**Long-range FPV quadcopter with 8-inch propellers**

**Who needs it**
An inspection operator patrols pipelines and power lines, flying by live picture. It runs its own fleet, keeps a small workshop and pays for every crash.

**Targets**
- 400 aircraft a year
- Works cost up to €600, without battery and handset
- Mass up to 700 g without battery
- At least 20 minutes of hover on the pack below
- Thrust of at least five times the take-off weight, for a few seconds
- Fits a case of 550 × 500 × 190 mm inside, with propellers and antenna on

**Picture**
- Analog nose camera, tilting by hand from level to at least 40° up
- No propeller within the 90° ahead of the lens, seen in plan

**Loads**
- 27 N of lift at each motor, all four at once
- 50 N from the pack in hard manoeuvres and landings

**Repair**
- A bent arm is changed in the field with hand tools, without soldering
- Motor bearings and shafts can be replaced singly in the workshop
- Motor seats also take bought motors with M3 screws on a 16 or 19 mm square or a 19 mm circle

**Must fit our stock**
- Pack: 6S lithium-polymer, 22.2 V, 4 Ah, 0.65 kg, XT60 plug, 60 A lasting and 165 A for seconds
- Propellers: 8 × 4.5, three blades, 203 mm across, 5 mm bore, M5 nut
- Cameras: 19 mm wide, two M2 threads 6 mm apart at each side
- 5.8 GHz video transmitter with holes on a 30.5 mm square, SMA antenna, 31 mm GPS module, serial radio receiver

**Environment**
- −15 to 40 °C, dry weather, dust and grass

**Open**
Processes and suppliers are for the design team to propose.

## Design

**What the aircraft has to lift**

I expect about 0.8 kg of aircraft, 0.65 kg of pack and some 50 g of leads: 1.5 kg, or 14.7 N. Five times that is 74 N, so each rotor must give at least 18.4 N. An 8 × 4.5 propeller at 16,600 rpm should lift 25 N and take 0.34 N m. In hover each lifts 3.7 N at about 6,400 rpm and takes 0.05 N m, or 33 W at the shaft. With losses, four rotors draw about 155 W, or 7 A.

The structural cases are 27 N up at each motor and 50 N down on the deck.

**Keeping the propellers out of the picture**

The motors stand 282 mm apart across and 234 mm along. The front and rear discs clear each other by 31 mm, so no rotor works in another's disc. From the lens, the nearest disc edge lies about 51° off straight ahead with the camera level, and 49° at full tilt.

A square layout on the same diagonal would be 259 mm each way. Its discs would come within 40° of straight ahead, which fails the 90° target. A 282 mm square would need a longer nose to keep the view, and its motors would stand 16 mm farther from the centre, on longer and heavier arms.

**Arms that can be thrown away**

A frame cut in one piece has fewer screws, but one bent arm scraps it all. I use four identical arms, clamped between a 2.5 mm main plate and a 2 mm clamp plate by two M3 screws each. The arms do not aim at the centre, where they would run over the board screws. They lie at 33° and end short of each other. A 1.5 mm key between the roots backs up the screws against sideways knocks. It is thinner than the arms, so the plates grip only the arms.

Each arm is 12.5 × 6 mm. At the plate edge, 133 mm from the motor, 27 N makes 3.6 N m. Over a section modulus of 75 mm³ that is 48 MPa, far below the yield of 7075-T6, about 460 MPa. At the first screw hole the full lever of 141 mm makes 56 MPa, or under 170 MPa with the notch. The arm alone bends 1.3 mm.

**Aluminium or carbon**

Carbon is lighter and springs back after a crash. The four arms, estimated at 36 g each, would save about 60 g in it. But carbon plate of these thicknesses costs several times as much, and it takes clinched nuts and thin-floored pockets badly. The cost aim decides for 7075-T6. I win back some mass with windows, and with pockets milled from below to a 0.8 mm skin.

At 400 aircraft a year, milling from plate needs no press tools. Inside corners must suit a small cutter. The main and top plates are too limp to tumble, so a chamfer mill breaks their edges.

**The deck under the pack**

Eight 45 mm standoffs carry a 2 mm top plate. The board screws end 19 mm below it, which leaves a way for the leads. Under the pad the plate is two rails, each 7 mm wide. With 50 N spread over the 74 mm pad and posts 84.5 mm apart, the rails see 0.59 N m, or about 64 MPa.

**Motors that can be opened**

A complete bought motor saves work, but often has to be thrown away for one bent shaft. I buy the wound stator, magnets and bearings, and make the base, bell, flux ring and shaft. One screw, reached through a 9 mm hole in the arm, releases the bell and shaft. The bearings are standard 5 × 11 × 5 and come out with a small puller once the base is off the arm.

The 900 KV motor gives 0.25 N m lasting and 0.43 N m in bursts. Full throttle needs 0.34 N m and about 32 A, so it is for bursts only. The plug's 60 A, shared by four, leaves about 280 W at each shaft. That is about 15 N a rotor at 0.21 N m, within the lasting rating.

The lift goes through the propeller nut, shaft and end screw into the lower bearing. Torque goes straight from bell to propeller: six small spurs sink into the plastic hub. Their faces, 0.55 × 0.5 mm at a radius of 7.2 mm, carry about 0.7 N m at 60 MPa, before friction is counted.

Turning suits all four motor parts. The base and bell are then milled for their legs and windows.

**Camera and tail**

The camera hangs between two 2.5 mm plates, tabbed into floor and deck. Two screws form the axis, and two more run in arc slots whose ends stop the tilt at 0 and 45°. At 10 g the 11 g camera, with its weight taken 10 mm off the axis, turns with about 11 N mm. One guide screw clamped with 100 N holds 0.2 × 100 × 6 = 120 N mm.

The tail mount carries the GPS and antenna. It is hollow and has snap barbs, so at this volume I print it in PETG rather than pay for a mould.

**Boards and wiring**

The speed controller and flight controller are stacked on soft grommets at the middle. Three 16 AWG leads run along each arm under one tie. The 12 AWG battery leads are tied to a rear standoff and rise through a notch in the deck. The bulk capacitor is glued to the floor and joined by slack leads, so the lower board can float. On the flight controller, sockets for different supply voltages differ in pin count.

**Building and repairing it**

Nuts go into the main plate first, then standoffs, key, arms and clamp plate. Finished motors follow, then boards, transmitter, camera and tail. The deck goes on last, before the propellers.

To change an arm, the mechanic cuts a tie, takes out four motor screws and two root screws, and slackens the other root screws. The motor keeps its soldered leads.

**Check against the brief**

- Volume, 400 a year: met by milling, turning and printing, without moulds, at about eight aircraft or 32 arms a week.
- Cost, €600: not costed; parts, machining and assembly have to be priced before release. Aluminium plate, flat milled parts, the printed tail and the bought stator serve it.
- Mass, 700 g: missed. The estimate is about 800 g before leads. The metal frame is a main cause. With leads it is 150 g over, and carbon arms would save only 60 g. Before release the buyer must either accept 850 g, the mass behind the hover and thrust sums, or pay for carbon arms and for finding 90 g more. The model still has the aluminium arms and the excess mass.
- Hover, 20 minutes: to be tested. Using 80% of 4 Ah at 7 A gives 27 minutes.
- Thrust, five times weight: to be tested. Four rotors at 25 N give 6.8 times.
- Case: met, at 485 × 437 × 165 mm in 550 × 500 × 190 mm.
- Tilt: met, 0 to 45° where 40° is asked.
- Clear view, 90°: met, with 98° at full tilt and 102° level.
- 27 N a motor: met in the arm, at under 170 MPa beside the screw hole against a yield of 460 MPa; the plates that grip it are to be tested.
- 50 N on the deck: met, at 64 MPa against the same yield.
- Arm change without soldering: met. A new foot must be stuck on.
- Bearings and shafts singly: met, with a small press and a bearing puller.
- Motor patterns: met by slots in the arm.
- Stock parts: met; each has its seat or plug, but the operator supplies the straps for the pack.
- −15 to 40 °C: to be tested. The speed controller needs moving air, and 60 A on the bench would overheat it until it reduces its own power.
- Dry weather, dust and grass: to be tested. The bearings are shielded, but the windings are open.

Weak spots that stay open; the buyer has yet to be asked about the bent arms, the board and the lens:

- A hard crash leaves an arm bent.
- The arms' sideways vibration is estimated near 120 Hz. Hover is at 106 Hz, so the rotors pass through it in a climb, and an error in the estimate could put it at hover. Before release it has to be worked out with the give of the root, and the 12.5 mm arm widened if it falls near hover.
- The speed controller stands up to 6.5 mm past the floor plate on each side.
- The lens stands at least 3.5 mm ahead of its plates at every tilt, so a knock on the nose meets it first.

One I can't accept: there is no fuse; only the plug isolates the pack. Leads cut in a crash can short through the metal frame and start a fire, so before release the plus lead needs a fuse beside the plug that bears 60 A lasting and 165 A for seconds. Its type, its place and a holder that keeps its weight off the leads have to be worked out. The model lacks this fuse.

design.py (build123d, millimetres) builds the pieces and their assembly, and ends with product, the parts list, where each made piece names the folder of its shop programs. Its other words: bodies: what moves as one, the first standing still; joins: how the copies of a body hold; joints: a tree, each at 0 in the pose drawn; holds_by: the pair that keeps a setting, or hand, or load; stops: copies that meet at the end of a range; cables: drawn only; order: each copy with the way it comes from, and how far; show: about six seconds of the product at work; in_place: wound, tied or threaded where it sits; yearly: how many are made in a year; spec: the ratings, loads, sizes and flows of such a product; drives: what moves each axis; tools: tool points with their payload; balances: it walks, flies, swims or balances; tolerances: datums, sizes and fits that matter, by piece. Part 1 of 2:

FILE: design.py
"""Mark4 V2 8-inch long-range analog FPV quadcopter, without battery. The nose points to -y; left and right are the pilot's."""
import math

from build123d import *


UP = (Align.CENTER, Align.CENTER, Align.MIN)
DOWN = (Align.CENTER, Align.CENTER, Align.MAX)
M2_CLEAR, M3_CLEAR = 2.2, 3.2

# Axes: place of each rotor, its hand seen from above (1 is anticlockwise) and where its first blade points
MOTOR_X, MOTOR_Y = 141, 117
ROTORS = {"front left": (1, -1, -1, -19), "front right": (-1, -1, 1, 199), "rear right": (-1, 1, -1, 177), "rear left": (1, 1, 1, 6)}
PIVOT_Y, PIVOT_Z, TILT, TILT_MOST = -117, 46, 15, 45

FOOT_H, ARM_T, PLATE_T, CLAMP_T, KEY_T, TOP_T, SKIN, STANDOFF_H = 15, 6, 2.5, 2, 1.5, 2, 0.8, 45
EDGE_BREAK = 0.3  # on both faces of the main and top plates, which are too limp for the tumbler; it is cut but not drawn
ARM_Z = FOOT_H
CLAMP_Z = ARM_Z - CLAMP_T
MAIN_Z = ARM_Z + ARM_T
KEY_Z = MAIN_Z - KEY_T
FLOOR_Z = MAIN_Z + PLATE_T
TOP_Z = FLOOR_Z + STANDOFF_H

# Arm: x runs outward from the motor axis. Outlines are lists of (x, y, corner radius).
ARM_ANGLE, ARM_W = 33, 12.5
ARM_EDGE = [(35.5, 0, 3), (26, 8.5, 20), (15, 12.3, 4), (10, 15.5, 4), (1, 12, 6), (-9, 15.5, 5), (-19, 9, 12), (-34, ARM_W / 2, 40), (-126, ARM_W / 2, 30), (-141, 7.5, 20), (-178, 0, 3.8)]
ROOT_HOLES = (141, 156)
BAY_R = 2.1
PAD_BAYS = [[(13, 11.2), (25, 7.3), (33.5, 0)], [(-13, 8.8), (-35, 4.3)]]  # under the motor pad only; the beam is solid
VENT, VENT_AT = (4.6, 8), 8.4
MOTOR_SQUARE, MOTOR_CIRCLE, SHAFT_RELIEF = 19, 19, 9  # the slots take the standard motor patterns: 19 mm circle, 16 x 16 and 19 x 19
FOOT_L, FOOT_W, FOOT_R, FOOT_AT = 30, 12, 4, 52
TIE_AT, TIE_W, TIE_T = 120, 3.6, 1

# Plates: the half at +x, from nose to tail
LOBE = [(30, 46, 5), (28, 34, 4), (21, 22, 8)]
WAIST = [(x, -y, r) for x, y, r in LOBE] + LOBE[::-1]
MAIN_EDGE = [(7.5, -126.3, 3), (10, -128.3, 3), (19, -127.5, 9), (26, -118, 9), (25.8, -110, 3), (23.8, -106, 3), (23.8, -99, 4), (22, -95, 4), (22, -56, 6), *WAIST,
             (22, 56, 6), (22, 100, 6), (17, 108, 4), (19, 122, 4), (15, 129, 3)]
CLAMP_EDGE = [(0, -38, 8), (11, -39, 5), (21, -48, 4), (29, -44, 5), (28, -34, 4), (21, -22, 8), (21, 22, 8), (28, 34, 4), (29, 44, 5), (21, 48, 4), (11, 39, 5), (0, 38, 8)]
KEY_EDGE = [(0, -32, 4), (7, -38, 1.5), (7, -30, 1), (18, -33, 1), (19, -12, 3), (16, -8, 3), (16, 8, 3), (19, 12, 3), (18, 33, 1), (7, 30, 1), (7, 38, 1.5), (0, 32, 4)]
KEY_WINDOW, KEY_PLAY = [(11, -24, 4), (11.5, -13, 3), (13.5, -9, 3), (13.5, 9, 3), (11.5, 13, 3), (11, 24, 4)], 0.2
TOP_EDGE = [(0, -105, 13), (9, -109.5, 5), (11, -115, 2), (21, -115, 7), (26, -106, 8), (23.5, -99.5, 4), (19.5, -97, 3), (19.5, -48, 3), (20.7, -45, 3), (20.7, -38, 3), (17, -33, 3), (17, 32, 3),
            (21, 37, 3), (21, 47, 8), (14, 95.5, 2), (19.5, 102.5, 3), (14.8, 122, 3), (10, 126.5, 1.5), (7.5, 106, 10), (4, 98.5, 3.5)]
TOP_SLOT = [(0, -96, 3), (5.5, -90, 3), (5.5, -63, 3), (0, -56, 3)]
TOP_WINDOW = [(0, 49.5, 6), (11.5, 56, 2), (5, 86, 4)]
PAD_WINDOW, PAD_WINDOW_PITCH = (20, 20), 22.5  # under the battery pad
FLOOR_WINDOWS = [[(0, -25, 3), (6.5, -20, 3), (6.5, -6.5, 2), (15, -6.5, 3), (15, 6.5, 3), (6.5, 6.5, 2), (6.5, 20, 3), (0, 25, 3)],
                 [(11, 58, 3), (11, 68, 2), (17.5, 71, 2.5), (17.5, 89, 2.5), (11, 92, 2), (11, 100, 3)]]
CLAMP_WINDOW = [(0, -25, 6), (15, -20, 5), (15, 20, 5), (0, 25, 6)]
# Bays in the plates' undersides: those on the centre line, then those that lie in pairs
FLOOR_BAYS = ([[(10, -124), (10, -107)], [(6.5, -47.5), (6.5, -39.5)], [(6.5, 39.5), (6.5, 46)], [(16, 48.5), (16, 56)], [(14, 102), (14, 113)], [(8.5, 115), (8.5, 127)]],
              [[(16.5, -124), (23.5, -118), (23.5, -110), (16.5, -110)], [(0.8, -105), (12, -105), (19, -98), (19, -63), (0.8, -63)], [(7, -61), (18, -61), (18, -51), (7, -49.5)]])
TOP_BAYS = ([[(10, -104.5), (10, -98)], [(5.5, -55.5), (5.5, -47)], [(8, -45), (8, -33)], [(8, 37), (8, 48)]], [[(7.5, -96), (17.5, -96), (17.5, -47), (7.5, -47)]])
FLOOR_HOLE, FLOOR_HOLE_Y, TAIL_HOLE = 10, -55, (9, 102)
NOSE_POST, FRONT_POST, REAR_POST, TAIL_POST = (20, -105), (12, -41), (12, 43.5), (12.5, 118.5)
STANDOFF_D, STANDOFF_TAP = 6, 8
STACK, SMALL_STACK = 30.5, 20  # standard board patterns
NUT_HOLE, SINK_D = 4.2, 6.9  # for M3 press nuts of the hardened grade (sheet to 90 HRB) and ISO 10642 heads
PAD_L, PAD_W, PAD_T, PAD_R, PAD_Y = 74, 33, 2, 1.5, 2

# Camera plate: x runs aft and y up from the pivot
CHEEK_T, CHEEK_GAP, TAB_PLAY, TAB_INSET, RELIEF = 2.5, 24, 0.2, 0.4, 1.8
LOW_TAB, HIGH_TAB = (-3, 7), (10.5, 17.5)
CHEEK_FRONT, CHEEK_BACK = [(2, TOP_Z - PIVOT_Z, 1), (-13, 10, 10), (-13, -12, 12), (-9, FLOOR_Z - PIVOT_Z, 1)], 23
CHEEK_WINDOW = [(-5, -18, 2), (19.5, -18, 2), (19.5, 18, 2), (1.5, 18, 2), (-8, 9, 2), (-8, 4.5, 2), (4.5, 4.5, 4), (4.5, -10, 4), (-7, -12, 2)]
CAMERA, CAMERA_FRONT, CAMERA_BACK, LENS_D, LENS_OUT, GUIDE_R = 19, 4, 7, 17, 16.5, 6  # 19 mm micro camera

# Motor, a 12-slot 14-pole outrunner: z runs up from the top of the arm
BASE_D, BASE_T, LEG_W, LEG_ROOT_R = 33, 4, 6, 3.5
TUBE_D, TUBE_FOOT_D, TUBE_H, TUBE_BORE = 13, 14.2, 22, 9.7
BEARING_D, BEARING_W, BEARING_Z = 11, 5, (1, 17)  # 685ZZ
SEAT_R = (BEARING_D - 0.01) / 2  # the seats are M7
STATOR_D, STATOR_H, STATOR_Z, SLOTS, TOOTH_W, YOKE_D = 35, 7, 10, 12, 2.8, 18.5
POLES, MAGNET_W, MAGNET_H, MAGNET_Z, AIR_GAP, GLUE = 14, 5, STATOR_H, STATOR_Z, 0.25, 0.04  # a pole gives the 40 uWb that a tooth can carry
BELL_D, RING_Z, SEAM_Z = 42, 6.5, 18.5
RING_BORE, SKIRT_BORE, RING_PRESS = 39, 41, 0.06  # the 1.5 wall carries half a pole's flux at 1.6 T
COMB_H, COMB_PLAY = 1.5, 0.1  # the spigot ends in a comb that spaces the magnets
SPIGOT_Z, BELL_BORE, ROOF_Z, RIM_Z, SEAT_Z, SEAT_D = MAGNET_Z + MAGNET_H - COMB_H, 37.2, 24, 23.8, 29, 16
GROOVE_D, GROOVE_Z, GROOVE_W = 40, 19.3, 2.65  # for the balancing putty
HOLLOW, HOLLOW_H = (4.3, 7.3), 3  # under the propeller's seat
SPURS, SPUR_R, SPUR_H, SPUR_GAP = 6, 6.9, 0.5, 6  # they bite into the propeller's hub
SPOKES, SPOKE_W, BELL_WINDOW, WINDOW_R = 6, 2.5, (8.7, 18.7), 2.1
SHAFT_D, SHAFT_TOP, HUB_BORE, PRESS, COLLAR_D, COLLAR_STEP_D, THREAD_L = 5, 47, 6, 0.03, 7.8, 6.8, 12  # M5 propeller shaft
JOURNAL_D = SHAFT_D - 0.01  # g6, so that the bell slides into its bearings
SHAFT_TAP, SHAFT_BORE, END_FLOAT = 7, 2.5, 0.1  # the end float keeps the shaft screw from jamming the bearings
SHAFT_END = BEARING_Z[0] - END_FLOAT
LEAD_D, TAIL_R = 3, 14

HUB_D, HUB_H, HUB_DRAFT, PROP_BORE, BLADES, LAND = 16, 9, 1, SHAFT_D + 0.02, 3, 0.5
POCKET_D, POCKET_R, POCKET_H = 2.4, 5.3, 7
BLADE = [(5, 5, 1.6, -5, -1.4, 3.2), (11, 8.2, 3.0, -8.4, -2.8, 2.8), (18, 11, 3.7, -10.8, -5.1, 2.4), (27, 12, 3.9, -11.4, -6.7, 2.0), (38, 12.2, 3.9, -11.2, -6.2, 1.8), (50, 11.8, 3.9, -10.3, -4.1, 1.7),
         (62, 10.8, 3.7, -9.1, -2.1, 1.6), (74, 9.4, 3.3, -7.6, -0.9, 1.5), (85, 7.8, 2.8, -6.1, -0.2, 1.4), (94, 6.2, 2.3, -4.8, 0.2, 1.2), (101.5, 4, 1.6, -3.8, 0.2, 1.1)]

# Board stack
BOARD_T, BOARD_R, GROMMET_HOLE, GROMMET_D, GROMMET_LIP, NUT_H, STACK_GAP, STACK_SCREW_L = 1.6, 3, 4, 6.5, 3, 1.5, 4, 30
ESC_W, ESC_L, FC_W, FC_L = 55, 52, 42, 44
ESC_Z = FLOOR_Z + NUT_H + GROMMET_LIP
FC_Z = ESC_Z + BOARD_T + 2 * GROMMET_LIP + STACK_GAP
PHASE_X, PHASE_Y, PHASE_HOLE = 25, (3, 9, 15), 2
POWER_PAD, POWER_HOLE, CAP_PITCH, CAP_PAD_Y, CAP_HOLE = (7.6, 21.5), 3.6, 5, 24, 1.2
VOLTS, PLUG_AMPS, RATED_AMPS = 22.2, 60, 24  # the 6S pack, its plug, and a motor at its rated torque
CAP_D, CAP_L, CAP_Y, CAP_LEG, CAP_LEAD_D = 12.5, 20, 36, 2, 1.8
POWER_D, ANCHOR_Z, ANCHOR_TILT = 4.6, 44, 35  # the power leads are tied to a rear standoff
SOCKET_L, SOCKET_H, PLUG_IN, PLUG_OUT, PLUG_H = 4.25, 2.9, 3, 2, 1.9  # JST SH, 1 mm pitch
HARNESS_X, CAMERA_SOCKET_X, REAR_SOCKETS = 4.2, -6.2, {"video": -8.4, "gps": 0, "radio": 7.9}
HARNESS_PINS, CAMERA_PINS, VIDEO_PINS, SERIAL_PINS = 8, 3, 5, 4  # no lead fits a socket that would harm it

# Rear bay and tail
VTX, VTX_H, VTX_Y, VTX_LIFT, VTX_PLUG_X = 40, 11, 80, 3, -8
RX_W, RX_L, RX_H, RX_Y = 18, 11, 3.5, 106.5
MOUNT_W, MOUNT_L, MOUNT_WALL, MOUNT_DECK, MOUNT_FOOT, MOUNT_END, SLEEVE_D, PUSH = 35, 55, 1.2, 2, 13, 10, 9.5, 0.3
GPS, GPS_T, PATCH, PATCH_T, GPS_AT, GPS_SINK = 31, 4, 29, 4, 37.5, 3
LEDGE_W, LEDGE_T, BARB, BARB_L, GPS_PLUG_X = 3, 1.6, 0.5, 10, 9.5
BARB_ROOM = 0.4  # over the GPS board, so that the barbs close although the ledges are printed on supports and stand proud
SMA_AT, SMA_D, SMA_PITCH, SMA_AF, SMA_L = 13.5, 6.35, 0.706, 8, 11  # SMA, 1/4-36
SMA_GRIP, SMA_HEX_H, SMA_PLAY, SMA_BOSS = 3, 2, 0.2, 12  # the socket's hexagon sits in a pocket under the deck
DIPOLE_L, DIPOLE_D, DIPOLE_AT, WAY_W = 70, 4, 7.7, 11
STEM_D, HEAD_FLAT, HEAD_CORNER, HEAD_H, HEAD_R, HEAD_Z, CAP_T = 4.3, 9.5, 7, 19, 4.5, 145, 0.6
ANTENNA_Z = TOP_Z + 3
XT_W, XT_T, XT_H, XT_PITCH, SHEATH_H, XT_Y, XT_Z = 16, 8.2, 16, 7.2, 12, 112, 112  # XT60


def paired(places):
    return [(side * x, y) for x, y in places for side in (1, -1)]


def square(side, y=0):
    return paired([(side / 2, y - side / 2), (side / 2, y + side / 2)])


def on_arm(sx, sy, inward, aft=0):
    """The point that lies so far in from a motor along its arm, and so far to the side that faces the middle of the body."""
    c, s = math.cos(math.radians(ARM_ANGLE)), math.sin(math.radians(ARM_ANGLE))
    return sx * (MOTOR_X - inward * c + aft * s), sy * (MOTOR_Y - inward * s - aft * c)


def at_motor(sx, sy, z):
    return Pos(sx * MOTOR_X, sy * MOTOR_Y, z) * Rot(0, 0, 90 + sx * (sy * ARM_ANGLE - 90))


CORNERS = [(sx, sy) for sx, sy, _, _ in ROTORS.values()]
END_POSTS, MID_POSTS = paired([NOSE_POST, TAIL_POST]), paired([FRONT_POST, REAR_POST])
POSTS = END_POSTS + MID_POSTS
ROOT_SCREWS = [on_arm(sx, sy, inward) for sx, sy in CORNERS for inward in ROOT_HOLES]
PRESS_NUTS = ROOT_SCREWS + square(STACK)
PHASE_PADS = [(sx * PHASE_X, sy * y) for sx, sy in CORNERS for y in PHASE_Y]
CHEEK_X = (CHEEK_GAP + CHEEK_T) / 2


def outline(corners):
    with BuildSketch(mode=Mode.PRIVATE) as sketch:
        with BuildLine():
            FilletPolyline(*[c[:2] for c in corners], radius=[c[2] for c in corners], close=True)
        make_face()
    face = sketch.face()
    return face if face.normal_at().Z > 0 else -face


def symmetric(half):
    return outline(half + [(-x, y, r) for x, y, r in half[::-1] if x])


def arm_outline():
    return outline(ARM_EDGE + [(x, -y, r) for x, y, r in ARM_EDGE[::-1] if y])


def tab_slots(tab):
    with BuildSketch(mode=Mode.PRIVATE) as sketch:
        with Locations(*paired([(CHEEK_X, PIVOT_Y + sum(tab) / 2)])):
            SlotCenterToCenter(tab[1] - tab[0] - 2 * TAB_INSET, CHEEK_T + TAB_PLAY, rotation=90)
    return sketch.sketch


def sector(radii, count, bar, corner):
    """One of count windows between spokes of width bar, centred on +x."""
    with BuildSketch(mode=Mode.PRIVATE) as sketch:
        apex, reach = bar / 2 / math.sin(math.pi / count), 2 * radii[1]
        Polygon((apex, 0), *[(apex + reach * math.cos(math.pi / count), side * reach * math.sin(math.pi / count)) for side in (-1, 1)], align=None)
        Circle(radii[1], mode=Mode.INTERSECT)
        Circle(radii[0], mode=Mode.SUBTRACT)
        fillet(sketch.vertices(), corner)
    return sketch.sketch


def section(points):
    """A half section (radius, z) to be revolved about z."""
    return Plane.XZ * Face(Wire.make_polygon(points))


# ---- Frame


def arm_bays():
    return [outline([(x, y, BAY_R) for x, y in bay + [(x, -y) for x, y in bay[::-1] if y]]) for bay in PAD_BAYS]


def plate_bays(middle, pairs):
    return [symmetric([(x, y, BAY_R) for x, y in bay]) for bay in middle] + [outline([(side * x, y, BAY_R) for x, y in bay]) for bay in pairs for side in (1, -1)]


def make_arm():
    with BuildPart() as part:
        extrude(arm_outline(), ARM_T)
        inner, outer = MOTOR_CIRCLE / 2, MOTOR_SQUARE / math.sqrt(2)
        with BuildSketch():
            Circle(SHAFT_RELIEF / 2)
            with PolarLocations((inner + outer) / 2, 4, 45):
                SlotCenterToCenter(outer - inner, M3_CLEAR)
            with PolarLocations(VENT_AT, 4):
                RectangleRounded(*VENT, BAY_R)
        extrude(amount=ARM_T, mode=Mode.SUBTRACT)
        extrude(arm_bays(), ARM_T - SKIN, mode=Mode.SUBTRACT)
        with Locations(*[(-inward, 0, ARM_T) for inward in ROOT_HOLES]):
            Hole(M3_CLEAR / 2)
    return part.part


def make_main_plate():
    with BuildPart() as part:
        extrude(symmetric(MAIN_EDGE), PLATE_T)
        for window in FLOOR_WINDOWS:
            extrude(symmetric(window), PLATE_T, mode=Mode.SUBTRACT)
        extrude(plate_bays(*FLOOR_BAYS), PLATE_T - SKIN, mode=Mode.SUBTRACT)
        extrude(tab_slots(LOW_TAB), PLATE_T, mode=Mode.SUBTRACT)
        with Locations((0, FLOOR_HOLE_Y)):
            Hole(FLOOR_HOLE / 2)
        with Locations(*END_POSTS, *square(SMALL_STACK), *square(STACK, VTX_Y)):
            Hole(M3_CLEAR / 2)
        with Locations(*PRESS_NUTS):
            Hole(NUT_HOLE / 2)
        with Locations(*[Pos(x, y) * Rot(180, 0, 0) for x, y in MID_POSTS]):
            CounterSinkHole(M3_CLEAR / 2, SINK_D / 2, counter_sink_angle=90)
    return part.part


def make_clamp_plate():
    with BuildPart() as part:
        extrude(symmetric(CLAMP_EDGE), CLAMP_T)
        extrude(symmetric(CLAMP_WINDOW), CLAMP_T, mode=Mode.SUBTRACT)
        with Locations(*ROOT_SCREWS):
            Hole(M3_CLEAR / 2)
    return part.part


def make_arm_key():
    """It is thinner than the arms and hangs on the stack screws, so that the plates seat on the arm roots alone."""
    root = Face(arm_outline().outer_wire().offset_2d(KEY_PLAY))
    with BuildPart() as part:
        with BuildSketch():
            add(symmetric(KEY_EDGE))
            add([at_motor(sx, sy, 0) * root for sx, sy in CORNERS], mode=Mode.SUBTRACT)
            add(symmetric(KEY_WINDOW), mode=Mode.SUBTRACT)
        extrude(amount=KEY_T)
        with Locations(*square(STACK)):
            Hole(M3_CLEAR / 2)
    return part.part


def make_top_plate():
    with BuildPart() as part:
        extrude(symmetric(TOP_EDGE), TOP_T)
        for window in (TOP_SLOT, TOP_WINDOW):
            extrude(symmetric(window), TOP_T, mode=Mode.SUBTRACT)
        with BuildSketch():
            with Locations((0, PAD_Y)):
                with GridLocations(0, PAD_WINDOW_PITCH, 1, 3):
                    RectangleRounded(*PAD_WINDOW, 4)
        extrude(amount=TOP_T, mode=Mode.SUBTRACT)
        extrude(plate_bays(*TOP_BAYS), TOP_T - SKIN, mode=Mode.SUBTRACT)
        extrude(tab_slots(HIGH_TAB), TOP_T, mode=Mode.SUBTRACT)
        with Locations(*POSTS):
            Hole(M3_CLEAR / 2)
        with Locations(*paired([TAIL_HOLE])):
            Hole(M2_CLEAR / 2)
    return part.part


def make_camera_plate():
    def tab(ends, shoulder, height):
        """A tab with a cutter relief at each root."""
        way, deep = math.copysign(1, ends[1] - ends[0]) * RELIEF, shoulder - math.copysign(1.3, height)
        return [(ends[0] - way, shoulder, 0.3), (ends[0] - way, deep, 0.85), (ends[0], deep, 0.85), (ends[0], shoulder + height, 0.5),
                (ends[1], shoulder + height, 0.5), (ends[1], deep, 0.85), (ends[1] + way, deep, 0.85), (ends[1] + way, shoulder, 0.3)]

    low, high = FLOOR_Z - PIVOT_Z, TOP_Z - PIVOT_Z
    play = math.degrees((M2_CLEAR - 2) / 2 / GUIDE_R)
    with BuildPart() as part:
        extrude(outline([*CHEEK_FRONT, *tab(LOW_TAB, low, -PLATE_T), (CHEEK_BACK, low, 1), (CHEEK_BACK, high, 1), *tab(HIGH_TAB[::-1], high, TOP_T)]), CHEEK_T)
        extrude(outline(CHEEK_WINDOW), CHEEK_T, mode=Mode.SUBTRACT)
        with BuildSketch():  # the ends of this slot limit the tilt
            with BuildLine(mode=Mode.PRIVATE):
                arc = CenterArc((0, 0), GUIDE_R, 270 - TILT_MOST + play, TILT_MOST - 2 * play)
            SlotArc(arc, M2_CLEAR)
        extrude(amount=CHEEK_T, mode=Mode.SUBTRACT)
        Hole(M2_CLEAR / 2)
    return part.part


def make_standoff():
    r = STANDOFF_D / 2
    half = [(1.25, STANDOFF_TAP), (1.5, STANDOFF_TAP), (1.5, 0), (r - 0.3, 0), (r, 0.3)]  # drilled right through
    with BuildPart() as part:
        revolve(section(half + [(x, STANDOFF_H - z) for x, z in half[::-1]]), Axis.Z)
    return part.part


def make_foot():
    with BuildPart() as part:
        with BuildSketch():
            RectangleRounded(FOOT_L, FOOT_W, FOOT_R)
        extrude(amount=FOOT_H)
    return part.part


def make_battery_pad():
    with BuildPart() as part:
        with BuildSketch():
            RectangleRounded(PAD_W, PAD_L, PAD_R)
        extrude(amount=PAD_T)
    return part.part


def make_tail_mount():
    """Origin: on the floor plate, between the tail standoffs."""
    top, inner, under = STANDOFF_H, MOUNT_W / 2 - MOUNT_WALL, STANDOFF_H - MOUNT_DECK
    pocket, lip, floor = GPS + 2 * PUSH, top - GPS_SINK + BARB_ROOM, top - GPS_SINK - GPS_T
    front = GPS_AT - pocket / 2 - MOUNT_WALL
    with BuildPart() as part:
        with BuildSketch(Plane.YZ):
            Polygon((0, 0), (MOUNT_FOOT, 0), (MOUNT_L, top - MOUNT_END), (MOUNT_L, top), (0, top), align=None)
        extrude(amount=MOUNT_W / 2, both=True)
        fillet(part.edges().filter_by(Axis.Z).group_by(Axis.Y)[-1], 2)
        with Locations((0, MOUNT_WALL)):  # open underneath
            Box(2 * inner, front - MOUNT_WALL, under, align=(Align.CENTER, Align.MIN, Align.MIN), mode=Mode.SUBTRACT)
            Box(2 * inner, GPS_AT + pocket / 2 - MOUNT_WALL, floor - LEDGE_T, align=(Align.CENTER, Align.MIN, Align.MIN), mode=Mode.SUBTRACT)
            Box(2 * inner, MOUNT_L, top - MOUNT_END, align=(Align.CENTER, Align.MIN, Align.MIN), mode=Mode.SUBTRACT)
        with Locations(*paired([((TAIL_POST[0] + inner) / 2, 0)])):  # webs from the sleeves to the walls
            Box(inner - TAIL_POST[0], MOUNT_WALL, top, align=(Align.CENTER, Align.MIN, Align.MIN))
        with Locations(*paired([(TAIL_POST[0], 0)])):
            Cylinder(SLEEVE_D / 2, top, align=UP)
            Hole((STANDOFF_D + PUSH) / 2)
        with Locations((0, GPS_AT, floor)):  # the GPS module's pocket, with a ledge at each end
            Box(pocket, pocket, top, align=UP, mode=Mode.SUBTRACT)
            Box(pocket, pocket - 2 * LEDGE_W, LEDGE_T, align=DOWN, mode=Mode.SUBTRACT)
        with Locations((GPS_PLUG_X, front, floor)):  # way for its plug
            Box(7, MOUNT_WALL, GPS_T, align=(Align.CENTER, Align.MIN, Align.MIN), mode=Mode.SUBTRACT)
        with BuildSketch(Plane.XZ.offset(-GPS_AT)):  # barbs over its board; the long walls give way for them
            for side in (1, -1):
                Polygon(*[(side * x, h) for x, h in ((pocket / 2, top - 0.5), (GPS / 2 - BARB, lip + 0.6), (GPS / 2 - BARB, lip), (pocket / 2, lip))][::side], align=None)
        extrude(amount=BARB_L / 2, both=True)
        with Locations((0, SMA_AT, top)):
            Cylinder(SMA_BOSS / 2, SMA_GRIP + SMA_HEX_H, align=DOWN)
            Cylinder((SMA_D + PUSH) / 2, SMA_GRIP, align=DOWN, mode=Mode.SUBTRACT)
        with BuildSketch(Plane.XY.offset(top - SMA_GRIP)):
            with Locations((0, SMA_AT)):
                RegularPolygon((SMA_AF + SMA_PLAY) / 2, 6, major_radius=False)
        extrude(amount=-SMA_HEX_H, mode=Mode.SUBTRACT)
        with BuildSketch(Plane.YZ):  # the receiver antenna lies in this notch
            with Locations((DIPOLE_AT, 0)):
                SlotOverall(2 * DIPOLE_D, DIPOLE_D + PUSH, rotation=90)
        extrude(amount=MOUNT_W, both=True, mode=Mode.SUBTRACT)
        with BuildSketch(Plane.XZ):  # way for the GPS and antenna leads
            SlotOverall(52, WAY_W, rotation=90)
        extrude(amount=-MOUNT_WALL, mode=Mode.SUBTRACT)
    return part.part


# ---- Drive

BASE_OUTSIDE = [(BASE_D / 2, 0), (BASE_D / 2, BASE_T), (TUBE_FOOT_D / 2, BASE_T), (TUBE_FOOT_D / 2, STATOR_Z), (TUBE_D / 2, STATOR_Z), (TUBE_D / 2, TUBE_H - 0.2), (TUBE_D / 2 - 0.2, TUBE_H)]
BASE_HIGH_SEAT = [(SEAT_R + 0.3, TUBE_H), (SEAT_R, TUBE_H - 0.3), (SEAT_R, BEARING_Z[1]), (TUBE_BORE / 2, BEARING_Z[1])]
BASE_LOW_SEAT = [(SEAT_R + 0.3, 0), (SEAT_R, 0.3), (SEAT_R, BEARING_Z[0] + BEARING_W), (TUBE_BORE / 2, BEARING_Z[0] + BEARING_W)]
BELL_TOP = [(SEAT_D / 2 - 0.3 - SPUR_H, SEAT_Z + SPUR_H), (SEAT_D / 2 + 0.7, SEAT_Z - 1), (BELL_D / 2 - 1.3, RIM_Z), (BELL_D / 2, RIM_Z - 1.3), (BELL_D / 2, SEAM_Z + 0.3)]
BELL_SPIGOT = [((RING_BORE + RING_PRESS) / 2 - 0.2, SPIGOT_Z), ((RING_BORE + RING_PRESS) / 2, SPIGOT_Z + 0.6), ((RING_BORE + RING_PRESS) / 2, SEAM_Z), (BELL_D / 2 - 0.3, SEAM_Z)]
BELL_INSIDE = [(BELL_BORE / 2, SPIGOT_Z), (BELL_BORE / 2, GROOVE_Z + GROOVE_W), (12, ROOF_Z)]
SHAFT_UPPER = [(SHAFT_D / 2 - 0.6, SHAFT_TOP), (SHAFT_D / 2, SHAFT_TOP - 0.6), (SHAFT_D / 2, SEAT_Z - 0.3), (HUB_BORE / 2 - 0.2, SEAT_Z - 0.3), ((HUB_BORE + PRESS) / 2, SEAT_Z - 0.9),
               ((HUB_BORE + PRESS) / 2, ROOF_Z), (COLLAR_D / 2, ROOF_Z)]
SHAFT_LOWER = [(JOURNAL_D / 2 - 0.3, SHAFT_END), (JOURNAL_D / 2, SHAFT_END + 0.3), (JOURNAL_D / 2, TUBE_H), (COLLAR_STEP_D / 2, TUBE_H), (COLLAR_D / 2, TUBE_H + 0.5)]
RING_INSIDE = [(SKIRT_BORE / 2, RING_Z), (SKIRT_BORE / 2, MAGNET_Z - 0.5), (RING_BORE / 2, MAGNET_Z), (RING_BORE / 2, SEAM_Z)]  # the step leads the magnets in
RELIEF_W = 0.9
SHAFT_RELIEFS = [(SHAFT_D - 0.3, TUBE_H - RELIEF_W), (HUB_BORE - 0.3, ROOF_Z)]


def base_cross():
    """Four legs, between which air and the leads pass."""
    with BuildSketch(mode=Mode.PRIVATE) as sketch:
        with PolarLocations(0, 2, 45, 180):
            SlotCenterToCenter(MOTOR_SQUARE * math.sqrt(2), LEG_W)
        Circle(TUBE_FOOT_D / 2 + 0.2)
        fillet(sketch.vertices().filter_by(lambda v: Vector(v).length < TUBE_FOOT_D / 2 + 1), LEG_ROOT_R)
    return sketch.sketch


def make_motor_base():
    with BuildPart() as part:
        revolve(section(BASE_OUTSIDE + BASE_HIGH_SEAT + BASE_LOW_SEAT[::-1]), Axis.Z)
        extrude(base_cross(), TUBE_H, mode=Mode.INTERSECT)
        with Locations(*square(MOTOR_SQUARE)):
            Hole(1.5)
    return part.part


def spurs():
    """What is left of a turned rim on the propeller's seat, when a cutter has crossed it."""
    with BuildPart(mode=Mode.PRIVATE) as part:
        revolve(section([(SPUR_R, SEAT_Z), (BELL_TOP[0][0] + SPUR_H, SEAT_Z), BELL_TOP[0], (SPUR_R, SEAT_Z + SPUR_H)]), Axis.Z)
        with Locations((0, 0, SEAT_Z)):
            with PolarLocations(0, SPURS):
                Box(SEAT_D, SPUR_GAP, SPUR_H, align=(Align.MIN, Align.CENTER, Align.MIN), mode=Mode.SUBTRACT)
    return part.part


def make_bell():
    with BuildPart() as part:
        hub = [(HUB_BORE / 2 + 0.3, ROOF_Z), (HUB_BORE / 2, ROOF_Z + 0.3), (HUB_BORE / 2, SEAT_Z), (BELL_TOP[0][0] + SPUR_H, SEAT_Z)]
        revolve(section(BELL_TOP[1:] + BELL_SPIGOT[::-1] + BELL_INSIDE + hub), Axis.Z)
        add(spurs())
        with Locations((0, 0, GROOVE_Z)):
            Cylinder(GROOVE_D / 2, GROOVE_W, align=UP, mode=Mode.SUBTRACT)
        with BuildSketch(Plane.XY.offset(ROOF_Z)):
            Circle(HOLLOW[1])
            Circle(HOLLOW[0], mode=Mode.SUBTRACT)
        extrude(amount=HOLLOW_H, mode=Mode.SUBTRACT)
        with BuildSketch(Plane.XY.offset(SPIGOT_Z)):
            with PolarLocations(RING_BORE / 2, POLES):
                Rectangle(4, MAGNET_W + COMB_PLAY)
        extrude(amount=COMB_H, mode=Mode.SUBTRACT)
        window = sector(BELL_WINDOW, SPOKES, SPOKE_W, WINDOW_R)
        with BuildSketch(Plane.XY.offset(GROOVE_Z + GROOVE_W)):
            with PolarLocations(0, SPOKES):
                add(window)
        extrude(amount=SEAT_Z, mode=Mode.SUBTRACT)
    return part.part


def make_balancing_putty():
    """The dab's place and size differ from rotor to rotor."""
    with BuildPart() as part:
        revolve(section([(GROOVE_D / 2 - 1, GROOVE_Z), (GROOVE_D / 2, GROOVE_Z), (GROOVE_D / 2, GROOVE_Z + GROOVE_W), (GROOVE_D / 2 - 1, GROOVE_Z + GROOVE_W)]), Axis.Z, 15)
    return part.part


def make_flux_ring():
    with BuildPart() as part:
        revolve(section([(BELL_D / 2, RING_Z), (BELL_D / 2, SEAM_Z), *RING_INSIDE[::-1]]), Axis.Z)
    return part.part


def make_shaft():
    bore = [(SHAFT_BORE / 2, SHAFT_TOP), (SHAFT_BORE / 2, SHAFT_END + SHAFT_TAP), (1.5, SHAFT_END + SHAFT_TAP), (1.5, SHAFT_END)]
    with BuildPart() as part:
        revolve(section(SHAFT_LOWER + SHAFT_UPPER[::-1] + bore), Axis.Z)
        for d, z in SHAFT_RELIEFS:  # run-outs for the grinding wheel
            revolve(section([(d / 2, z), (COLLAR_D, z), (COLLAR_D, z + RELIEF_W), (d / 2, z + RELIEF_W)]), Axis.Z, mode=Mode.SUBTRACT)
    return part.part


def make_stator_core():
    with BuildPart() as part:
        with BuildSketch(Plane.XY.offset(STATOR_Z)):
            Circle(STATOR_D / 2)
            Circle(STATOR_D / 2 - 1.2, mode=Mode.SUBTRACT)
            with PolarLocations(STATOR_D / 2, SLOTS, 180 / SLOTS):
                Rectangle(4, 1.8, mode=Mode.SUBTRACT)
            with PolarLocations(0, SLOTS):
                Rectangle(STATOR_D / 2 - 0.5, TOOTH_W, align=(Align.MIN, Align.CENTER))
            Circle(YOKE_D / 2)
            Circle((TUBE_D + GLUE) / 2, mode=Mode.SUBTRACT)
        extrude(amount=STATOR_H)
    return part.part


def make_winding():
    with BuildPart() as coil:
        for radius, wide, high in ((YOKE_D / 2 + 0.4, 4.8, 3), (STATOR_D / 2 - 1.7, 7.4, 5)):
            with BuildSketch(Plane.YZ.offset(radius)):
                RectangleRounded(wide, STATOR_H + high, wide / 3)
        loft()
        Box(STATOR_D, TOOTH_W, STATOR_H, mode=Mode.SUBTRACT)
    with BuildPart() as part:
        with Locations((0, 0, STATOR_Z + STATOR_H / 2)):
            with PolarLocations(0, SLOTS):
                add(coil.part)
        link = STATOR_Z - 2.9
        revolve(section([(TAIL_R - 1.6, link), (TAIL_R + 1, link), (TAIL_R + 1, link + 1.3), (TAIL_R - 1.6, link + 1.3)]), Axis.Z)
        with Locations(*[(-TAIL_R, k * LEAD_D, 0.2) for k in (-1, 0, 1)]):  # the three phase ends
            Cylinder(1.2, link + 0.5, align=UP)
    return part.part


def make_magnet():
    with BuildPart() as part:
        with BuildSketch(Plane.XY.offset(MAGNET_Z)):
            Circle((RING_BORE - GLUE) / 2)
            Circle(STATOR_D / 2 + AIR_GAP, mode=Mode.SUBTRACT)
            Rectangle(BELL_D, MAGNET_W, align=(Align.MIN, Align.CENTER), mode=Mode.INTERSECT)
        extrude(amount=MAGNET_H)
    return part.part


def blade_section(row, hand):
    """A flat-bottomed aerofoil with a land at each edge."""
    x, lead_y, lead_z, trail_y, trail_z, thick = row
    at = lambda f, rise: Vector(x, hand * (lead_y + (trail_y - lead_y) * f), lead_z + (trail_z - lead_z) * f + rise)
    arch = ((0, 0), (0.1, 0.6), (0.35, 1), (0.7, 0.68), (1, 0))
    back = [at(f, LAND / 2 + (thick - LAND) * h) for f, h in arch]
    face = [back[-1], at(1, -LAND / 2), at(0, -LAND / 2), back[0]]
    return Face(Wire([Edge.make_spline(back, parameters=[f for f, _ in arch]), *[Edge.make_line(a, b) for a, b in zip(face, face[1:])]]))


def propeller(hand):
    """Origin: the middle of the hub."""
    with BuildPart() as blade:
        loft([blade_section(row, hand) for row in BLADE])
    with BuildPart() as part:
        Cone(HUB_D / 2, HUB_D / 2 - HUB_H * math.tan(math.radians(HUB_DRAFT)), HUB_H)
        with PolarLocations(0, BLADES):
            add(blade.part)
        Cylinder(PROP_BORE / 2, HUB_H, mode=Mode.SUBTRACT)
        add(Pos(0, 0, -SEAT_Z - HUB_H / 2) * spurs(), mode=Mode.SUBTRACT)  # the dents that the bell's spurs press in
        with Locations((0, 0, -HUB_H / 2)):
            with PolarLocations(POCKET_R, 2 * BLADES, 30):
                Cone(POCKET_D / 2, POCKET_D / 2 - 0.1, POCKET_H, align=UP, mode=Mode.SUBTRACT)
    return part.part


def make_propeller_ccw():
    return propeller(1)


def make_propeller_cw():
    return propeller(-1)


# ---- Boards


def board(wide, long):
    with BuildPart() as part:
        with BuildSketch():
            RectangleRounded(wide, long, BOARD_R)
        extrude(amount=BOARD_T)
        with Locations(*square(STACK)):
            Hole(GROMMET_HOLE / 2)
    return part.part


def make_speed_controller():
    with BuildPart() as part:
        add(board(ESC_W, ESC_L))
        with Locations(*PHASE_PADS):
            Hole(PHASE_HOLE / 2)
        with Locations(*paired([POWER_PAD])):
            Hole(POWER_HOLE / 2)
        with Locations(*paired([(CAP_PITCH / 2, CAP_PAD_Y)])):
            Hole(CAP_HOLE / 2)
    return part.part


def make_flight_controller():
    return board(FC_W, FC_L)


# ---- Bought parts


def ring(bore, outside, high):
    with BuildPart() as part:
        Cylinder(outside / 2, high, align=UP)
        Hole(bore / 2)
    return part.part


def screw(d, length, kind):
    """ISO 4762 "cap", ISO 7380 "button" or ISO 10642 "sunk"."""
    head, high, key = {("cap", 2): (3.8, 2, 1.5), ("cap", 3): (5.5, 3, 2.5), ("button", 3): (5.7, 1.65, 2), ("sunk", 3): (6.72, 0, 2)}[kind, d]
    with BuildPart() as part:
        with BuildSketch(Plane.XZ):
            with BuildLine():
                shank = [(0, high), (0, -length), (d / 2 - 0.3, -length), (d / 2, 0.3 - length)]
                if kind == "cap":
                    Polyline(*shank, (d / 2, 0), (head / 2, 0), (head / 2, high - 0.25), (head / 2 - 0.25, high), close=True)
                elif kind == "sunk":
                    Polyline(*shank, (d / 2, (d - head) / 2), (head / 2, 0), close=True)
                else:
                    Polyline((1.3, high), *shank, (d / 2, 0), (head / 2, 0), (head / 2, 0.25))
                    RadiusArc((head / 2, 0.25), (1.3, high), -3.2)
            make_face()
        revolve(axis=Axis.Z)
        with BuildSketch(Plane.XY.offset(high)):
            RegularPolygon(key / 2, 6, major_radius=False)
        extrude(amount=-0.55 * key, mode=Mode.SUBTRACT)
    return part.part


def nut(d, flats, high, collar=0, flange=0):
    with BuildPart() as part:
        with BuildSketch():
            RegularPolygon(flats / 2, 6, major_radius=False)
        extrude(amount=high)
        revolve(section([(0, 0), (flats / 2, 0), (0.6 * flats, 0.06 * flats), (0.6 * flats, high - 0.06 * flats), (flats / 2, high), (0, high)]), Axis.Z, mode=Mode.INTERSECT)
        if collar:
            r = flats / 2 - 0.15
            revolve(section([(0, high), (r, high), (r, high + collar - 0.6), (r - 0.5, high + collar), (0, high + collar)]), Axis.Z)
        if flange:
            revolve(section([(0, 0), (flange / 2, 0), (flange / 2, 1), (flats / 2 - 0.2, 1.9), (0, 1.9)]), Axis.Z)
        Hole(d / 2)
    return part.part


def make_bearing_outer_ring():
    with BuildPart() as part:
        Cylinder(BEARING_D / 2, BEARING_W, align=UP)
        chamfer(part.edges().filter_by(GeomType.CIRCLE), 0.3)
        Hole(3.65)
    return part.part


def make_press_nut():
    with BuildPart() as part:
        Cylinder(3.15, NUT_H, align=UP)
        Cylinder(NUT_HOLE / 2, 0.9, align=DOWN)
        Hole(1.5)
    return part.part


def make_grommet():
    bore, waist, lip = 1.5, GROMMET_HOLE / 2, GROMMET_D / 2
    with BuildPart() as part:
        revolve(section([(bore, -GROMMET_LIP), (lip, -GROMMET_LIP), (lip, 0), (waist, 0), (waist, BOARD_T), (lip, BOARD_T), (lip, BOARD_T + GROMMET_LIP), (bore, BOARD_T + GROMMET_LIP)]), Axis.Z)
    return part.part


def mouth(pins, grip=0):
    """The room that a plug's tongue takes. Plugs go in along -y; y = 0 is the socket's mouth."""
    wide = pins + 0.6 + grip
    return Solid.make_box(wide, PLUG_IN, PLUG_H + grip, Plane((-wide / 2, -PLUG_IN, (SOCKET_H - PLUG_H - grip) / 2)))


def socket(pins):
    with BuildPart() as part:
        Box(pins + 2, SOCKET_L, SOCKET_H, align=(Align.CENTER, Align.MAX, Align.MIN))
        add(mouth(pins), mode=Mode.SUBTRACT)
    return part.part


def plug(pins):
    with BuildPart() as part:
        with Locations((0, 0, 0.1)):
            Box(pins + 2, PLUG_OUT, SOCKET_H - 0.2, align=(Align.CENTER, Align.MIN, Align.MIN))
        add(mouth(pins, 0.04))
    return part.part


def lead_end(wide, long, high, hole):
    """The stripped and tinned end of a lead, through its hole and in its solder."""
    with BuildPart() as part:
        Box(wide, long, high, align=UP)
        fillet(part.edges().filter_by_position(Axis.Z, 0.1, high), 0.4 * min(wide, high))
        Cylinder(hole / 2 - 0.15, BOARD_T, align=DOWN)
    return part.part


def make_capacitor():
    with BuildPart() as part:
        with BuildSketch(Plane.XZ):
            Circle(CAP_D / 2)
        extrude(amount=-CAP_L)
        fillet(part.edges().filter_by(GeomType.CIRCLE), 0.8)
        with BuildSketch(Plane.XZ):
            with Locations(*paired([(CAP_PITCH / 2, 0)])):
                Circle(0.4)
        extrude(amount=CAP_LEG)
    return part.part


CAMERA_PLUG = Pos(0, CAMERA_BACK, CAMERA / 2 - SOCKET_H - 0.3)
CAMERA_TAPS = [(side * CAMERA / 2, 0, z) for side in (1, -1) for z in (0, -GUIDE_R)]


def make_camera():
    """Origin: on the tilt axis; it looks along -y."""
    r = LENS_D / 2
    with BuildPart() as part:
        with BuildSketch(Plane.XZ.offset(-CAMERA_BACK)):
            RectangleRounded(CAMERA, CAMERA, 1.5)
        extrude(amount=CAMERA_BACK + CAMERA_FRONT)
        chamfer(part.faces().sort_by(Axis.Y)[0].edges(), 0.8)
        with BuildSketch():
            barrel = [(0, 0), (7.6, 0), (7.6, 7), (6, 7), (6, 8), (7.8, 8), (7.8, 9.6), (6, 9.6), (6, 10.6), (7.4, 10.6), (r, 12), (r, LENS_OUT - 0.5), (r - 0.5, LENS_OUT),
                      (r - 1.5, LENS_OUT), (r - 1.8, LENS_OUT - 0.5), (4.6, LENS_OUT - 1.2), (4.3, LENS_OUT - 0.7), (3.8, LENS_OUT - 0.7), (3.5, LENS_OUT - 1.2),
                      (3.5, LENS_OUT - 2.5), (0, LENS_OUT - 2.5)]
            Polygon(*[(x, -y) for x, y in barrel[::-1]], align=None)
        revolve(axis=Axis.Y)
        with Locations(*[Pos(p) * Rot(0, math.copysign(90, p[0]), 0) for p in CAMERA_TAPS]):
            Hole(1, 4)
        add(CAMERA_PLUG * mouth(HARNESS_PINS), mode=Mode.SUBTRACT)
    return part.part


def make_lens():
    with BuildPart() as part:
        with BuildSketch():
            with BuildLine():
                Polyline((0, 0.2 - LENS_OUT), (0, 2.5 - LENS_OUT), (3.5, 2.5 - LENS_OUT), (3.5, 1.2 - LENS_OUT))
                TangentArc((0, 0.2 - LENS_OUT), (3.5, 1.2 - LENS_OUT), tangent=(1, 0))
            make_face()
        revolve(axis=Axis.Y)
    return part.part


VTX_PLUG = Pos(VTX_PLUG_X, -VTX / 2, VTX_H - 4) * Rot(0, 0, 180)
VTX_COAX = (-4, VTX / 2 + 3, 7)


def make_video_transmitter():
    with BuildPart() as part:
        with BuildSketch():
            RectangleRounded(VTX, VTX, 3)
        extrude(amount=VTX_H)
        chamfer(part.faces().sort_by(Axis.Z)[-1].edges(), 0.6)
        with Locations(*paired([(VTX / 2, 0)])):  # cooling ribs
            with Locations(*[(0, 3 * k, 2) for k in range(-4, 5)]):
                Box(6, 1.5, VTX_H, align=UP, mode=Mode.SUBTRACT)
        with Locations(*square(STACK)):
            Cylinder(1.5, 6, align=UP, mode=Mode.SUBTRACT)
        with Locations(Pos(VTX_COAX) * Rot(90, 0, 0)):  # MMCX socket
            Cylinder(1.8, 4, align=UP)
        add(VTX_PLUG * mouth(VIDEO_PINS), mode=Mode.SUBTRACT)
    return part.part


def make_receiver():
    with BuildPart() as part:
        Box(RX_W, RX_L, RX_H, align=UP)
        fillet(part.edges().filter_by(Axis.Y), 1)
    return part.part


def make_receiver_antenna():
    with BuildPart() as part:
        Cylinder(DIPOLE_D / 2, DIPOLE_L, rotation=(0, 90, 0))
        fillet(part.edges().filter_by(GeomType.CIRCLE), 0.7)
        with Locations((0, -DIPOLE_AT, -DIPOLE_D / 2)):  # the hub sits in the tail mount's opening
            Box(WAY_W - PUSH, DIPOLE_AT + 2.5, DIPOLE_D + 0.6, align=(Align.CENTER, Align.MIN, Align.MIN))
    return part.part


GPS_PLUG = Pos(GPS_PLUG_X, -GPS / 2, 0.4 - GPS_T) * Rot(0, 0, 180)

def make_gps_module():
    """z = 0 lies between the board and its ceramic patch."""
    with BuildPart() as part:
        Box(GPS, GPS, GPS_T, align=DOWN)
        with BuildSketch():
            RectangleRounded(PATCH, PATCH, 3)
        extrude(amount=PATCH_T)
        with BuildSketch(Plane.XY.offset(PATCH_T)) as electrode:
            Rectangle(PATCH - 6, PATCH - 6)
            chamfer(electrode.vertices(), 1.5)
        extrude(amount=0.2)
        with Locations((0, 2, PATCH_T)):
            Cylinder(1.2, 0.7, align=UP)
        add(GPS_PLUG * mouth(SERIAL_PINS), mode=Mode.SUBTRACT)
    return part.part


def make_antenna_socket():
    with BuildPart() as part:
        with BuildSketch():
            RegularPolygon(SMA_AF / 2, 6, major_radius=False)
        extrude(amount=-SMA_HEX_H)
        Cylinder(SMA_D / 2, SMA_L, align=UP)
        Cylinder(1.8, 7, align=DOWN)
    return part.part


def antenna_head(grow):
    """The radome, three-cornered in plan."""
    with BuildPart(mode=Mode.PRIVATE) as part:
        with BuildSketch(Plane.XY.offset(HEAD_Z - ANTENNA_Z - grow)) as plan:
            RegularPolygon(HEAD_FLAT + grow, 3, major_radius=False, rotation=90)
            fillet(plan.vertices(), HEAD_CORNER + grow)
        extrude(amount=HEAD_H + 2 * grow)
        fillet(part.edges().filter_by(Plane.XY), HEAD_R + grow)
    return part.part


SMA_DEPTH = SMA_L - SMA_GRIP - (ANTENNA_Z - TOP_Z)


def make_video_antenna():
    neck = HEAD_Z - ANTENNA_Z
    with BuildPart() as part:
        with BuildSketch():
            RegularPolygon(SMA_AF / 2, 6, major_radius=False)
        extrude(amount=8)
        revolve(section([(0, 8), (3, 8), (3, 14), (STEM_D / 2, 15), (STEM_D / 2, neck - 3), (4, neck - 2), (4.5, neck + 1), (0, neck + 1)]), Axis.Z)
        add(antenna_head(0))
        Cylinder(SMA_D / 2, SMA_DEPTH, align=UP, mode=Mode.SUBTRACT)
    return part.part


def make_antenna_cap():
    """A three-cornered top, whose legs end in narrower tabs that clip over the radome."""
    with BuildPart() as part:
        for rise, wide in ((6.5, 10), (11, 11.5)):
            with BuildSketch(Plane.XY.offset(HEAD_Z - ANTENNA_Z + rise)):
                with PolarLocations(0, 3, -90):
                    Rectangle(2 * HEAD_FLAT, wide, align=(Align.MIN, Align.CENTER))
            extrude(amount=HEAD_H)
        with BuildSketch(Plane.XY.offset(HEAD_Z - ANTENNA_Z + HEAD_H - 2)):
            RegularPolygon(8.5, 3, major_radius=False, rotation=-90)
        extrude(amount=HEAD_H)
        add(antenna_head(CAP_T), mode=Mode.INTERSECT)
        add(antenna_head(0), mode=Mode.SUBTRACT)
    return part.part


def keyed(inset):
    """The XT60 outline: two cut corners mark the minus pole."""
    w, t = XT_W / 2 - inset, XT_T / 2 - inset
    return outline([(-w, -t, 0.5), (w - 2.4, -t, 0.5), (w, 2.4 - t, 0.5), (w, t - 2.4, 0.5), (w - 2.4, t, 0.5), (-w, t, 0.5)])


XT_PINS = paired([(XT_PITCH / 2, 0)])


def sheath_catches():
    """A tongue on each broad side of the plug, in a notch of the sheath."""
    with BuildPart(mode=Mode.PRIVATE) as part:
        with BuildSketch(Plane.XZ):
            Polygon((-2.2, 0), (-0.8, -1), (0.8, -1), (2.2, 0), align=None)
        extrude(amount=XT_T / 2 + 0.4, both=True)
        Box(XT_W, XT_T - 1.2, 2, mode=Mode.SUBTRACT)
    return part.part


def make_power_plug():
    with BuildPart() as part:
        extrude(keyed(0), XT_H)
        extrude(Pos(0, 0, XT_H) * keyed(0.7), -8, mode=Mode.SUBTRACT)
        with Locations(*[(-1, y, 3.5) for y in (XT_T / 2, -XT_T / 2)]):  # finger grips
            Box(11, 0.8, 3.5, mode=Mode.SUBTRACT)
        with Locations(*[(x - 1, y, 3.5) for x in range(-4, 5) for y in (XT_T / 2 - 0.4, 0.4 - XT_T / 2)]):  # and their serrations
            Box(0.5, 0.5, 2.5)
        extrude(keyed(-0.4), 1)
        add(sheath_catches())
        with Locations(*XT_PINS):
            Hole(1.75)
    return part.part


def make_plug_pin():
    with BuildPart() as part:
        revolve(section([(0, -4), (1.75, -4), (1.75, XT_H - 2), (1.2, XT_H - 1.2), (0, XT_H - 1.2)]), Axis.Z)
        with Locations((0, 0, XT_H)):
            with PolarLocations(0, 2, 0, 180):
                Box(4, 0.4, 6, align=DOWN, mode=Mode.SUBTRACT)
    return part.part


def make_plug_sheath():
    with BuildPart() as part:
        for z, grow in ((0, 0.8), (-0.55 * SHEATH_H, 0.6), (-SHEATH_H, -1)):
            with BuildSketch(Plane.XY.offset(z)):
                RectangleRounded(XT_W + grow, XT_T + grow, 2)
        loft(ruled=True)
        with Locations(*[(0, 0, -z) for z in (3, 5, 7)]):  # grip ribs
            Box(9, XT_T + 1.3, 0.7)
        add(sheath_catches(), mode=Mode.SUBTRACT)
        with BuildSketch():
            SlotCenterToCenter(XT_PITCH, 5.4)
        extrude(amount=-SHEATH_H, mode=Mode.SUBTRACT)
    return part.part


def make_cable_tie():
    """Drawn tight round an arm and its three leads; z = 0 is the arm's top."""
    half = [(ARM_W / 2, -ARM_T), (ARM_W / 2, 0.3), (1.5 * LEAD_D - 0.2, LEAD_D + 0.1)]
    with BuildPart() as part:
        with BuildSketch(Plane.YZ):
            loop = Polygon(*half, *[(-y, z) for y, z in half[::-1]], align=None)
            offset(amount=TIE_T)
            with Locations((ARM_W / 2, -2)):
                Rectangle(4, 4.5, align=(Align.MIN, Align.CENTER))
            add(loop, mode=Mode.SUBTRACT)
        extrude(amount=TIE_W / 2, both=True)
    return part.part


def make_lead_tie():
    """Drawn tight at a slant round a standoff, whose axis is at the origin, and the two power leads beside it."""
    tilt, wide = math.radians(ANCHOR_TILT), STANDOFF_D + 2 * POWER_D
    with BuildPart() as part:
        with BuildSketch():
            with Locations((-POWER_D, 0)):
                loop = RectangleRounded(wide, STANDOFF_D / math.cos(tilt) + TIE_W * math.tan(tilt), STANDOFF_D / 2)
            offset(amount=TIE_T)
            with Locations((STANDOFF_D / 2, 0)):
                Rectangle(4, 4.5, align=(Align.MIN, Align.CENTER))
            add(loop, mode=Mode.SUBTRACT)
        extrude(amount=TIE_W / 2, both=True)
    return part.part


# ---- Places

FLIP = Rot(180, 0, 0)
STATORS = [at_motor(sx, sy, MAIN_Z) for sx, sy in CORNERS]
BELLS = [Pos(sx * MOTOR_X, sy * MOTOR_Y, MAIN_Z) * Rot(0, 0, angle) for sx, sy, _, angle in ROTORS.values()]
HANDS = [hand for _, _, hand, _ in ROTORS.values()]
EYE = Pos(0, PIVOT_Y, PIVOT_Z) * Rot(-TILT, 0, 0)
MOUNT = Pos(0, TAIL_POST[1], FLOOR_Z)
SMA = Pos(0, TAIL_POST[1] + SMA_AT)
GPS_PLACE = Pos(0, TAIL_POST[1] + GPS_AT, TOP_Z - GPS_SINK)
VTX_PLACE = Pos(0, VTX_Y, FLOOR_Z + VTX_LIFT)
XT = Pos(0, XT_Y, XT_Z)
ESC_TOP, FC_TOP = ESC_Z + BOARD_T, FC_Z + BOARD_T
WIDE_SOCKETS = [Pos(HARNESS_X, -ESC_L / 2, ESC_TOP) * Rot(0, 0, 180), Pos(HARNESS_X, -FC_L / 2, FC_TOP) * Rot(0, 0, 180)]
CAMERA_SOCKET = Pos(CAMERA_SOCKET_X, -FC_L / 2, FC_TOP) * Rot(0, 0, 180)
VIDEO_SOCKET, *SOCKETS = [Pos(x, FC_L / 2, FC_TOP) for x in REAR_SOCKETS.values()]
WIDE_PLUGS = [*WIDE_SOCKETS, EYE * CAMERA_PLUG]
VIDEO_PLUGS = [VIDEO_SOCKET, VTX_PLACE * VTX_PLUG]
PLUGS = [*SOCKETS, GPS_PLACE * GPS_PLUG]

if __name__ == "__main__":
    arm, cheek, standoff, foot, tie = make_arm(), make_camera_plate(), make_standoff(), make_foot(), make_cable_tie()
    base, core, winding, bell, flux_ring, shaft, magnet = make_motor_base(), make_stator_core(), make_winding(), make_bell(), make_flux_ring(), make_shaft(), make_magnet()
    clockwise, anticlockwise, putty = make_propeller_cw(), make_propeller_ccw(), make_balancing_putty()
    outer_ring, inner_ring, washer, prop_nut = make_bearing_outer_ring(), ring(SHAFT_D, 6.9, BEARING_W), ring(M3_CLEAR, 7, 0.5), nut(5, 8, 4.8, 2.3, 11.8)
    plate_screw, sunk_screw, arm_screw, stack_screw = screw(3, 8, "button"), screw(3, 8, "sunk"), screw(3, 12, "button"), screw(3, STACK_SCREW_L, "cap")
    motor_screw, shaft_screw, camera_screw, vtx_screw = screw(3, 10, "cap"), screw(3, 6, "button"), screw(2, 8, "cap"), screw(3, 10, "button")
    press_nut, lock_nut, grommet = make_press_nut(), nut(3, 5.5, 2.4, 1.6), make_grommet()
    stack_spacer, vtx_spacer, camera_spacer = ring(M3_CLEAR, 6, STACK_GAP), ring(M3_CLEAR, 6, VTX_LIFT), ring(M2_CLEAR, 5, (CHEEK_GAP - CAMERA) / 2)
    wide_socket, narrow_socket, wide_plug, narrow_plug, video_plug = socket(HARNESS_PINS), socket(SERIAL_PINS), plug(HARNESS_PINS), plug(SERIAL_PINS), plug(VIDEO_PINS)
    phase_end, power_end, cap_end, pin = lead_end(3.8, 4.8, 3.4, PHASE_HOLE), lead_end(6, 6, 5, POWER_HOLE), lead_end(2.2, 2.2, 2.2, CAP_HOLE), make_plug_pin()
    sideways = [EYE * Pos(p) * Rot(0, math.copysign(90, p[0]), 0) for p in CAMERA_TAPS]
    assembly = Compound(children=[
        Pos(0, 0, MAIN_Z) * make_main_plate(),  # Main plate-1
        Pos(0, 0, CLAMP_Z) * make_clamp_plate(),  # Clamp plate-1
        Pos(0, 0, KEY_Z) * make_arm_key(),  # Arm key-1
        Pos(0, 0, TOP_Z) * make_top_plate(),  # Top plate-1
        *[at_motor(sx, sy, ARM_Z) * arm for sx, sy in CORNERS],  # Arm
        *[Plane((x - CHEEK_T / 2, PIVOT_Y, PIVOT_Z), (0, 1, 0), (1, 0, 0)).location * cheek for x in (CHEEK_X, -CHEEK_X)],  # Camera plate
        *[Pos(x, y, FLOOR_Z) * standoff for x, y in POSTS],  # Standoff
        *[Pos(x, y, FLOOR_Z) * press_nut for x, y in PRESS_NUTS],  # Press nut
        *[Pos(x, y, CLAMP_Z) * FLIP * arm_screw for x, y in ROOT_SCREWS],  # Arm screw
        *[Pos(x, y, TOP_Z + TOP_T) * plate_screw for x, y in POSTS],  # Plate screw
        *[Pos(x, y, MAIN_Z) * FLIP * plate_screw for x, y in END_POSTS],  # Plate screw
        *[Pos(x, y, MAIN_Z + (SINK_D - 6.72) / 2) * FLIP * sunk_screw for x, y in MID_POSTS],  # Sunk screw
        *[at_motor(sx, sy, 0) * Pos(-FOOT_AT, 0) * foot for sx, sy in CORNERS],  # Foot
        Pos(0, PAD_Y, TOP_Z + TOP_T) * make_battery_pad(),  # Battery pad-1
        *[place * Pos(-TIE_AT, 0) * Rot(0, 0, 90 + 90 * sx * sy) * tie for place, (sx, sy) in zip(STATORS, CORNERS)],  # Cable tie
        *[place * base for place in STATORS],  # Motor base
        *[place * core for place in STATORS],  # Stator core
        *[place * winding for place in STATORS],  # Winding
        *[place * Pos(0, 0, z) * outer_ring for place in STATORS for z in BEARING_Z],  # Bearing outer ring
        *[place * Pos(x, y, -ARM_T) * FLIP * motor_screw for place in STATORS for x, y in square(MOTOR_SQUARE)],  # Motor screw
        *[place * Pos(0, 0, z) * inner_ring for place in BELLS for z in BEARING_Z],  # Bearing inner ring
        *[place * shaft for place in BELLS],  # Shaft
        *[place * bell for place in BELLS],  # Bell
        *[place * flux_ring for place in BELLS],  # Flux ring
        *[place * Rot(0, 0, 360 * k / POLES) * magnet for place in BELLS for k in range(0, POLES, 2)],  # Magnet
        *[place * Rot(0, 0, 360 * k / POLES) * magnet for place in BELLS for k in range(1, POLES, 2)],  # South magnet
        *[place * putty for place in BELLS],  # Balancing putty
        *[place * Pos(0, 0, SHAFT_END - 0.5) * washer for place in BELLS],  # Shaft washer
        *[place * Pos(0, 0, SHAFT_END - 0.5) * FLIP * shaft_screw for place in BELLS],  # Shaft screw
        *[place * Pos(0, 0, SEAT_Z + HUB_H / 2) * clockwise for place, hand in zip(BELLS, HANDS) if hand < 0],  # Propeller CW
        *[place * Pos(0, 0, SEAT_Z + HUB_H / 2) * anticlockwise for place, hand in zip(BELLS, HANDS) if hand > 0],  # Propeller CCW
        *[place * Pos(0, 0, SEAT_Z + HUB_H) * prop_nut for place in BELLS],  # Propeller nut
        *[Pos(x, y, KEY_Z) * FLIP * stack_screw for x, y in square(STACK)],  # Stack screw
        *[Pos(x, y, z) * grommet for z in (ESC_Z, FC_Z) for x, y in square(STACK)],  # Grommet
        *[Pos(x, y, ESC_TOP + GROMMET_LIP) * stack_spacer for x, y in square(STACK)],  # Stack spacer
        *[Pos(x, y, FC_TOP + GROMMET_LIP) * lock_nut for x, y in square(STACK)],  # Stack locknut
        Pos(0, 0, ESC_Z) * make_speed_controller(),  # Speed controller-1
        Pos(0, 0, FC_Z) * make_flight_controller(),  # Flight controller-1
        *[Pos(x, y, ESC_TOP) * phase_end for x, y in PHASE_PADS],  # Motor lead end
        *[Pos(x, y, ESC_TOP) * power_end for x, y in paired([POWER_PAD])],  # Power lead end
        *[Pos(x, y, ESC_TOP) * cap_end for x, y in paired([(CAP_PITCH / 2, CAP_PAD_Y)])],  # Capacitor lead end
        Pos(0, CAP_Y, FLOOR_Z + CAP_D / 2) * make_capacitor(),  # Capacitor-1
        Pos(*REAR_POST, ANCHOR_Z) * Rot(-ANCHOR_TILT, 0, 0) * make_lead_tie(),  # Lead tie-1
        *[place * wide_socket for place in WIDE_SOCKETS],  # Harness socket
        *[place * narrow_socket for place in SOCKETS],  # Lead socket
        CAMERA_SOCKET * socket(CAMERA_PINS),  # Camera socket-1
        VIDEO_SOCKET * socket(VIDEO_PINS),  # Video socket-1
        *[place * wide_plug for place in WIDE_PLUGS],  # Harness plug
        *[place * narrow_plug for place in PLUGS],  # Lead plug
        CAMERA_SOCKET * plug(CAMERA_PINS),  # Camera plug-1
        *[place * video_plug for place in VIDEO_PLUGS],  # Video plug
        EYE * make_camera(),  # Camera-1
        EYE * make_lens(),  # Camera lens-1
        *[place * camera_spacer for place in sideways],  # Camera spacer
        *[place * Pos(0, 0, (CHEEK_GAP - CAMERA) / 2 + CHEEK_T) * camera_screw for place in sideways],  # Camera screw
        VTX_PLACE * make_video_transmitter(),  # Video transmitter-1
        *[Pos(x, y, FLOOR_Z) * vtx_spacer for x, y in square(STACK, VTX_Y)],  # Transmitter spacer
        *[Pos(x, y, MAIN_Z) * FLIP * vtx_screw for x, y in square(STACK, VTX_Y)],  # Transmitter screw
        Pos(0, RX_Y, FLOOR_Z) * make_receiver(),  # Receiver-1
